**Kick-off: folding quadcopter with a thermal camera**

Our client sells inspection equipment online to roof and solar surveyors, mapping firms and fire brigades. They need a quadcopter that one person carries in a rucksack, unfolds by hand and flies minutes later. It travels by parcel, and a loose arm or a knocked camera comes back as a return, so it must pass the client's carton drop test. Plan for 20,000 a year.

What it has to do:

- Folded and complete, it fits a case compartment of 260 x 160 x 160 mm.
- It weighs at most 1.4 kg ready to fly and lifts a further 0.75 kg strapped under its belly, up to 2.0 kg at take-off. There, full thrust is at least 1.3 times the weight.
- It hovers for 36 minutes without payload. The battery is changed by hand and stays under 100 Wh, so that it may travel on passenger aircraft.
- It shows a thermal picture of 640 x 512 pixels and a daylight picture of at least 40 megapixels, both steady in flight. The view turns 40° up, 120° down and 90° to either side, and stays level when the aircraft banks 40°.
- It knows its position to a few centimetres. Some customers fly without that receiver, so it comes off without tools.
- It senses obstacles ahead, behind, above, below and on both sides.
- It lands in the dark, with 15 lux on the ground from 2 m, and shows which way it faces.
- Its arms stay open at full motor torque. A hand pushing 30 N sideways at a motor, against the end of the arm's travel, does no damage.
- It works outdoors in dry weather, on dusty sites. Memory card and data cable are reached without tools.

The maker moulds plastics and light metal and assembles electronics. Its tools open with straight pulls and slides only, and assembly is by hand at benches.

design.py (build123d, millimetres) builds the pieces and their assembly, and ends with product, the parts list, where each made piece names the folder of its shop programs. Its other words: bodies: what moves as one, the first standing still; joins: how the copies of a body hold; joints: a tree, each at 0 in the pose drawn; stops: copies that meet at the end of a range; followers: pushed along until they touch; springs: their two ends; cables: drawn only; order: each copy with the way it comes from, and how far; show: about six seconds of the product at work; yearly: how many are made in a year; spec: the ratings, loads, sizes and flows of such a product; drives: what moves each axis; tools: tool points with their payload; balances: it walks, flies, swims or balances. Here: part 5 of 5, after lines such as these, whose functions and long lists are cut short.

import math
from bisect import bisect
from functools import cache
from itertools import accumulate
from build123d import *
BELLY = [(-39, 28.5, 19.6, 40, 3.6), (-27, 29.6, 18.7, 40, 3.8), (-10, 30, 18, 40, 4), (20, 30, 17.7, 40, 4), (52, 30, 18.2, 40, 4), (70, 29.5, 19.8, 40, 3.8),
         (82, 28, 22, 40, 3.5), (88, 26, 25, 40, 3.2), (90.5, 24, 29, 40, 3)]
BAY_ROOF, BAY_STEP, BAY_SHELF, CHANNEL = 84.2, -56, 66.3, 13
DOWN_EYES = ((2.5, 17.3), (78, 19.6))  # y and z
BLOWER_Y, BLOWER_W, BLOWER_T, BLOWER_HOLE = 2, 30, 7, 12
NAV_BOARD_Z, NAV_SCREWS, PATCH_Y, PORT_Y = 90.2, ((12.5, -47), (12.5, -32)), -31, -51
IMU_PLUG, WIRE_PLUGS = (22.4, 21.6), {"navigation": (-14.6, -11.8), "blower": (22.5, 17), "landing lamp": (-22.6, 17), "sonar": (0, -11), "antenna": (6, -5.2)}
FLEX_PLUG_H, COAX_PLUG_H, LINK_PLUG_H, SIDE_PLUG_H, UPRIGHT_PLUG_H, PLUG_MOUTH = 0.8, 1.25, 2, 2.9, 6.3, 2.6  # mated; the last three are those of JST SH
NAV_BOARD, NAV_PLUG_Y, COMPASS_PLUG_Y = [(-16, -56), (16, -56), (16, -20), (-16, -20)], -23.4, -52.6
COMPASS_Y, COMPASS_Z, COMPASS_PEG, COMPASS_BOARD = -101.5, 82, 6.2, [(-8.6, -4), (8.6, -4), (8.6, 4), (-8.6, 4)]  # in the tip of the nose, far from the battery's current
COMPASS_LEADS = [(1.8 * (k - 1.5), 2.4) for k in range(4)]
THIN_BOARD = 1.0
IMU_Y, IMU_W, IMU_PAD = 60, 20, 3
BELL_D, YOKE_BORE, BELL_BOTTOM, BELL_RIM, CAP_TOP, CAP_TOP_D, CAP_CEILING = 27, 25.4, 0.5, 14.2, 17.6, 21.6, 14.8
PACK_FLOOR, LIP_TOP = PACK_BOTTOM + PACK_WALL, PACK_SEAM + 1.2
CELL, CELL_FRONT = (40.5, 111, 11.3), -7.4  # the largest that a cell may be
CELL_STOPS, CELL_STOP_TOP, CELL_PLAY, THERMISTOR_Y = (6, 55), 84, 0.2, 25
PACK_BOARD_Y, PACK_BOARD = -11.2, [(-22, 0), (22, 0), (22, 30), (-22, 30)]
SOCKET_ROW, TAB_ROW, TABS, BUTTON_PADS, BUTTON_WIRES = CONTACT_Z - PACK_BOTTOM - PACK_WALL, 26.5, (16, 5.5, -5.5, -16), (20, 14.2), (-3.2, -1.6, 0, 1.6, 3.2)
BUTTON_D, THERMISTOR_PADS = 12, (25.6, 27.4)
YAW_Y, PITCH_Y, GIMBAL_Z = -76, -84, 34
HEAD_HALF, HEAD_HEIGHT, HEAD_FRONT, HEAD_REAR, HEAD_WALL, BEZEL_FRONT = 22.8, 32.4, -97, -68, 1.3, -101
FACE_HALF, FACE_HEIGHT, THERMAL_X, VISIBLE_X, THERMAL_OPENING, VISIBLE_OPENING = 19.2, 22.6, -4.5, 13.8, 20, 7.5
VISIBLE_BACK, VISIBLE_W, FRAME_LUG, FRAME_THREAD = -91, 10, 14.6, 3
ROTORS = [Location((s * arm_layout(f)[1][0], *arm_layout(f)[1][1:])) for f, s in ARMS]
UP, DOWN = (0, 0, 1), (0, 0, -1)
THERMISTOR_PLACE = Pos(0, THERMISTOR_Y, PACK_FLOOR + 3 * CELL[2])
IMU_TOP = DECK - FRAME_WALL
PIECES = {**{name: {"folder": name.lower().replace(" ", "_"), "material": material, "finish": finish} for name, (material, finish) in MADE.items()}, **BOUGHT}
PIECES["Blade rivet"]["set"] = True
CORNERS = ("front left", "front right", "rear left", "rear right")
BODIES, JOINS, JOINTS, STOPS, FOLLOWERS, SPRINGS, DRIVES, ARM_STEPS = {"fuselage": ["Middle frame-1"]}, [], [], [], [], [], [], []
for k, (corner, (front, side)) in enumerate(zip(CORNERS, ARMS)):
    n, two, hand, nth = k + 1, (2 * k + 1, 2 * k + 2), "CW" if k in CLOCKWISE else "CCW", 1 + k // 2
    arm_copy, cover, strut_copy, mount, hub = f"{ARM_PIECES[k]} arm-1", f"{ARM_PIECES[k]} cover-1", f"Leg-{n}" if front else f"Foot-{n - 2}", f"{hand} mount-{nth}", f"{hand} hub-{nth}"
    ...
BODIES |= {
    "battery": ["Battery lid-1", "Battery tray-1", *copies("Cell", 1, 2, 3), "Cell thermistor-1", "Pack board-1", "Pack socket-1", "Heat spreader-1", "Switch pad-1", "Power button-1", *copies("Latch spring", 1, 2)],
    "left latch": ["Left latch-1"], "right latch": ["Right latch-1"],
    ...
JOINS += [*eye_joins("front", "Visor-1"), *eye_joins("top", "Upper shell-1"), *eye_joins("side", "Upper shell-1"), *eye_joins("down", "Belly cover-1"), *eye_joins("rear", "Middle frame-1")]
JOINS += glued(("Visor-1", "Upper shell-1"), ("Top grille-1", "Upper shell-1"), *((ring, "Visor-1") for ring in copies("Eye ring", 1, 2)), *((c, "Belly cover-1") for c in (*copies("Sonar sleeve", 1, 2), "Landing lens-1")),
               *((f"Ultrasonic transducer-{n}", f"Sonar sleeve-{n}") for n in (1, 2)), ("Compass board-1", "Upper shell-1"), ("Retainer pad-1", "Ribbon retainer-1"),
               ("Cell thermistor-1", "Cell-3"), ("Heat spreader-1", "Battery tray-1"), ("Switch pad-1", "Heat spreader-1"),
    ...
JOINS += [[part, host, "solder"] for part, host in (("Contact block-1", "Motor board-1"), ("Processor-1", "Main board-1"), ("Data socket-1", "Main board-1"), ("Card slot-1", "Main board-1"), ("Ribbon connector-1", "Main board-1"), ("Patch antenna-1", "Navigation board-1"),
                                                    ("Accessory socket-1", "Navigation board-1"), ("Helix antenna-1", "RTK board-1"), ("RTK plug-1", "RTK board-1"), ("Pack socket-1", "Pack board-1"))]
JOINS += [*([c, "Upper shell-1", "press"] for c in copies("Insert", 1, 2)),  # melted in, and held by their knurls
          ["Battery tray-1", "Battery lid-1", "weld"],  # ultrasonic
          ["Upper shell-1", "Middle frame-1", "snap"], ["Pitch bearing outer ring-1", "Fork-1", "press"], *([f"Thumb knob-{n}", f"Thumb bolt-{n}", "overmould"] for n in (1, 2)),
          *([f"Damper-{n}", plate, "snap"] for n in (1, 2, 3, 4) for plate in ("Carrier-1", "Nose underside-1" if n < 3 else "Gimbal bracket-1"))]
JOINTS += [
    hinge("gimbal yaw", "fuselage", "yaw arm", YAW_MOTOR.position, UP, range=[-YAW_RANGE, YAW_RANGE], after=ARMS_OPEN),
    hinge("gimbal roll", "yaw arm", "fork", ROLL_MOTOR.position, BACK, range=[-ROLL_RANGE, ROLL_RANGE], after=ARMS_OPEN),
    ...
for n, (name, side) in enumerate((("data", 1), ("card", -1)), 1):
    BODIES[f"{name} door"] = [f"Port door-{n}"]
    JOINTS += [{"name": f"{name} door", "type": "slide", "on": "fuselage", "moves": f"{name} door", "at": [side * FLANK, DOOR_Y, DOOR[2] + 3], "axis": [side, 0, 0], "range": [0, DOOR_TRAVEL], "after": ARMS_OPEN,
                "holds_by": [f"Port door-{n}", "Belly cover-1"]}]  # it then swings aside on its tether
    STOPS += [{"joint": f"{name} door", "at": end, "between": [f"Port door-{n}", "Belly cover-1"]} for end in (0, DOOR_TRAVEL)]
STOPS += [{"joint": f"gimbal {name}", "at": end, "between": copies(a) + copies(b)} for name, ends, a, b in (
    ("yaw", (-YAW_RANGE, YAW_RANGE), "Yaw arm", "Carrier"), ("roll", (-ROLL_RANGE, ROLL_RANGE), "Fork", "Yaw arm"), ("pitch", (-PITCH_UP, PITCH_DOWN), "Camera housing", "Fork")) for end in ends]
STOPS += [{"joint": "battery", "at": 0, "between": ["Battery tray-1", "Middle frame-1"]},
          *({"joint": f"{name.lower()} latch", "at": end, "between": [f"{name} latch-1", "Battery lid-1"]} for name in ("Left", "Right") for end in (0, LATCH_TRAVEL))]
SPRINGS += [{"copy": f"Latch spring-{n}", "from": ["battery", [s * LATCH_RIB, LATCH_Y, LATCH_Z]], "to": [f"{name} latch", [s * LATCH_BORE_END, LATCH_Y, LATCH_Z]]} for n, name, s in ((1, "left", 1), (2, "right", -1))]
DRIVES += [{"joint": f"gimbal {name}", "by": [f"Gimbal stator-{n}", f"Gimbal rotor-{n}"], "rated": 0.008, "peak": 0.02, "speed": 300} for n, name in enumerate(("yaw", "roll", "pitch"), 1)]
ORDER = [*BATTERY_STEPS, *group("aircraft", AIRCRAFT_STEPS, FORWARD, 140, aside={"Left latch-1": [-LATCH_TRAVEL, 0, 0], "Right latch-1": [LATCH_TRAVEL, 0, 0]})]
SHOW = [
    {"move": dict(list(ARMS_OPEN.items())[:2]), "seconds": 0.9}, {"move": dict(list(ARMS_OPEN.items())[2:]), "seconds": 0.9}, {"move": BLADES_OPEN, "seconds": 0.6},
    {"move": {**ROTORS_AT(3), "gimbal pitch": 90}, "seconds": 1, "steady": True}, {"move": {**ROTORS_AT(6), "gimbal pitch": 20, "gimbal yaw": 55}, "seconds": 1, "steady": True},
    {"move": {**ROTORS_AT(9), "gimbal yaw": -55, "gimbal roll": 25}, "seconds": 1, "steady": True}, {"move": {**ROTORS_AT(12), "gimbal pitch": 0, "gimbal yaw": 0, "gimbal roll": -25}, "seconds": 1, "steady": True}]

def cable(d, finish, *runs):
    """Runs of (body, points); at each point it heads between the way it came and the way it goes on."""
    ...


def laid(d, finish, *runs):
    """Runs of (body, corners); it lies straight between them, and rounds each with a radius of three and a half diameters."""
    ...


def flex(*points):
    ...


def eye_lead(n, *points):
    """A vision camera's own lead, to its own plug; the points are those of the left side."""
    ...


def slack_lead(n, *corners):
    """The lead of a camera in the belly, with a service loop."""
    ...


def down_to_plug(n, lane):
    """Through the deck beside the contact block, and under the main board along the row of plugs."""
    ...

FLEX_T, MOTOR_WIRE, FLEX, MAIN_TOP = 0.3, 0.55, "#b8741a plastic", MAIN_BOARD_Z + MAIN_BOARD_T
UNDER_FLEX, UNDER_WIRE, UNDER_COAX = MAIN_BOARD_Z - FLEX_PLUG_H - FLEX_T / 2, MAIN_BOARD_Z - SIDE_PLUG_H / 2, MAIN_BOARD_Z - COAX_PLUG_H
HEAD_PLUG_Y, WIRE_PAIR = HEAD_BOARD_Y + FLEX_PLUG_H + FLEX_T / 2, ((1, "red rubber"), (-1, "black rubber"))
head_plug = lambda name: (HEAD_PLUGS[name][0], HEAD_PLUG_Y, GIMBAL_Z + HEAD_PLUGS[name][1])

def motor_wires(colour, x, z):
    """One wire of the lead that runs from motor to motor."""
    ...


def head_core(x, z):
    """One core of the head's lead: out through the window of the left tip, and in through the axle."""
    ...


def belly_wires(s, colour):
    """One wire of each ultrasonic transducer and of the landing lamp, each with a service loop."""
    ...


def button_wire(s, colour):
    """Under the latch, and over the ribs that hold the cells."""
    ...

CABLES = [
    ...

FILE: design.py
    *(laid(0.6, f"{colour} rubber", ("fuselage", [(x, COMPASS_Y + y, COMPASS_Z + THIN_BOARD), (x, COMPASS_Y + y, BAY_ROOF + 2.35), (k - 1.5, -66, BAY_ROOF + 2.35), (k - 1.5, -60, NAV_BOARD_Z - SIDE_PLUG_H / 2),
                                                   (k - 1.5, COMPASS_PLUG_Y - PLUG_MOUTH, NAV_BOARD_Z - SIDE_PLUG_H / 2)]))
      for k, ((x, y), colour) in enumerate(zip(COMPASS_LEADS, ("red", "black", "yellow", "blue")))),
    *(eye_lead(n, (29.5, -97.3, 78.5), (26.5, -94.5, 83), (20, -92.5, 86.5), (10, -87, 86.5), (7, -70, 86.5), (6, -62, 86.1), (6, -54, 82.4), (6, -47, 78.3), (6.5, -43.7, 76.4), (8, -37.3, 73.2), (11, -30, 71.3),
               (13.2, -25.2, 71.3), *down_to_plug(n, 0)) for n in (1, 2)),

    *(eye_lead(n, *aft, (5, 30, 101), (8, 5, 97), (13, -14, 95.5), (14.3, -18.5, 91), (15.5, -21, 82), *down_to_plug(n, 1)) for n, aft in ((3, [(2, 37, 102)]), (4, [(2, 76, 102), (6, 50, 102)]))),
    *(eye_lead(n, *aft, (21, 24, 98), (18, 5, 96), (17.5 + lane / 2, -14, 95), (17 + lane / 2, -18.5, 90.5), (16.5 + lane / 2, -21, 82), *down_to_plug(n, lane))
      for first in (5, 7) for n, lane, aft in ((first, 2, [(23, 29, 99)]), (first + 1, 3, [(22.5, 68, 98), (22.5, 40, 97)]))),
    slack_lead(9, (0, DOWN_EYES[0][0], 25.4), (0, 34, 25.4), (-4, 34, 25.4)),
    slack_lead(10, (0, DOWN_EYES[1][0], 28.2), (10.6, 70, 27.5), (10.6, 46, 24), (10.6, 23, 23.5), (7.2, 23, 23.5), (7.2, 34, 23.5), (4, 34, 24.5)),
    *(eye_lead(n, (13, 83, 39), (13.5, 76, 30), (14, 60, 25.5), (14.5, 40, 25.5)) for n in (11, 12)),
    flex((0, IMU_Y - 6, IMU_TOP - IMU_PAD - 9), (2, 52.5, 35), (11.5, 49.5, 28.5), (16.5, 43, 26), (19.5, 33, 26.2), (20.2, 24.5, 26.7), (*IMU_PLUG, UNDER_FLEX)),
    *(laid(0.6, colour, ("fuselage", [(BLOWER_W / 2, -4 + s / 2, 39.5), (22.5 - s / 2, -4 + s / 2, 39.5), (x, y + s / 2, 40 + s / 2), (x, y + s / 2, MAIN_TOP + UPRIGHT_PLUG_H)]))
      for s, colour in WIRE_PAIR for x, y in [WIRE_PLUGS["blower"]]),
    *(wire for s, colour in WIRE_PAIR for wire in belly_wires(s, colour)),
    *(button_wire(s, colour) for s, colour in zip(BUTTON_WIRES, ("yellow", "blue", "red", "white", "black"))),
    *(laid(0.4, "yellow rubber", ("battery", [(x, THERMISTOR_Y, top), (x, y, top), (0, y, PACK_FLOOR + row), (0, PACK_BOARD_Y, PACK_FLOOR + row)]))
      for x, y, row in zip((0.5, -0.5), (CELL_FRONT - 1, CELL_FRONT - 1.6), THERMISTOR_PADS) for top in [THERMISTOR_PLACE.position.Z + 0.25]),
    # the cell tabs climb behind the partition, taped where they pass a cell
    *(cable(FLEX_T, "nickel", ("battery", [(x, CELL_FRONT, z), (x, CELL_FRONT - 0.65, z + 1.2), (x, CELL_FRONT - 0.75, PACK_FLOOR + TAB_ROW - 1.5), (x, CELL_FRONT - 2, PACK_FLOOR + TAB_ROW), (x, PACK_BOARD_Y, PACK_FLOOR + TAB_ROW)]))
      for k in range(3) for z in [PACK_FLOOR + k * CELL[2] + 1] for x in (TABS[k] - 0.7, TABS[k + 1] + 0.7)),
    *motor_wires("red rubber", 0.4, GIMBAL_Z - 1.2), *motor_wires("black rubber", 1, GIMBAL_Z - 0.6), head_core(0.5, GIMBAL_Z - 0.8), head_core(0.85, GIMBAL_Z - 0.4),
    cable(FLEX_T, FLEX, ("camera", [(VISIBLE_X, VISIBLE_BACK, GIMBAL_Z), (13.8, -82, 33.4), (14.5, -76, 33.2), (15.6, -73, 31.5), (14, HEAD_PLUG_Y, 29), head_plug("visible")])),
    cable(FLEX_T, FLEX, ("camera", [(THERMAL_X - 10.5, -78.4, GIMBAL_Z), (-17.1, -77, GIMBAL_Z), (-17.1, -73.5, GIMBAL_Z), (-14.5, HEAD_PLUG_Y, GIMBAL_Z), head_plug("thermal")]))]

product = {
    "name": "Folding thermal camera quadcopter", "yearly": 20000, "pieces": PIECES, "bodies": BODIES, "joins": JOINS, "joints": JOINTS, "stops": STOPS, "followers": FOLLOWERS, "springs": SPRINGS,
    "drives": DRIVES, "balances": True, "cables": CABLES, "order": ORDER, "show": SHOW,
    "tools": [{"on": "Faceplate-1", "at": [THERMAL_X, BEZEL_FRONT, GIMBAL_Z], "payload_kg": 0},  # the head carries only its own cameras
              {"on": "Belly cover-1", "at": [0, BELLY[3][0], BELLY[3][2]], "payload_kg": 0.75}],  # strapped under the belly, up to 2 kg at take-off
    "spec": {"size": [130, 230, 143],
             "grams": 1250, "volts": 11.55, "watts": 136, "run_hours": 0.6,
             "loads": [*({"on": f"Bell cap-{k + 1}", "newtons": 7.4, "way": list(UP), "at": list((ROTORS[k] * Pos(0, 0, CAP_TOP)).position)} for k in (0, 2)),  # full thrust; the right side is alike
                       *({"joint": f"{corner} arm", "newtons": 30} for corner in CORNERS[::2])]}}  # a hand, against the stop
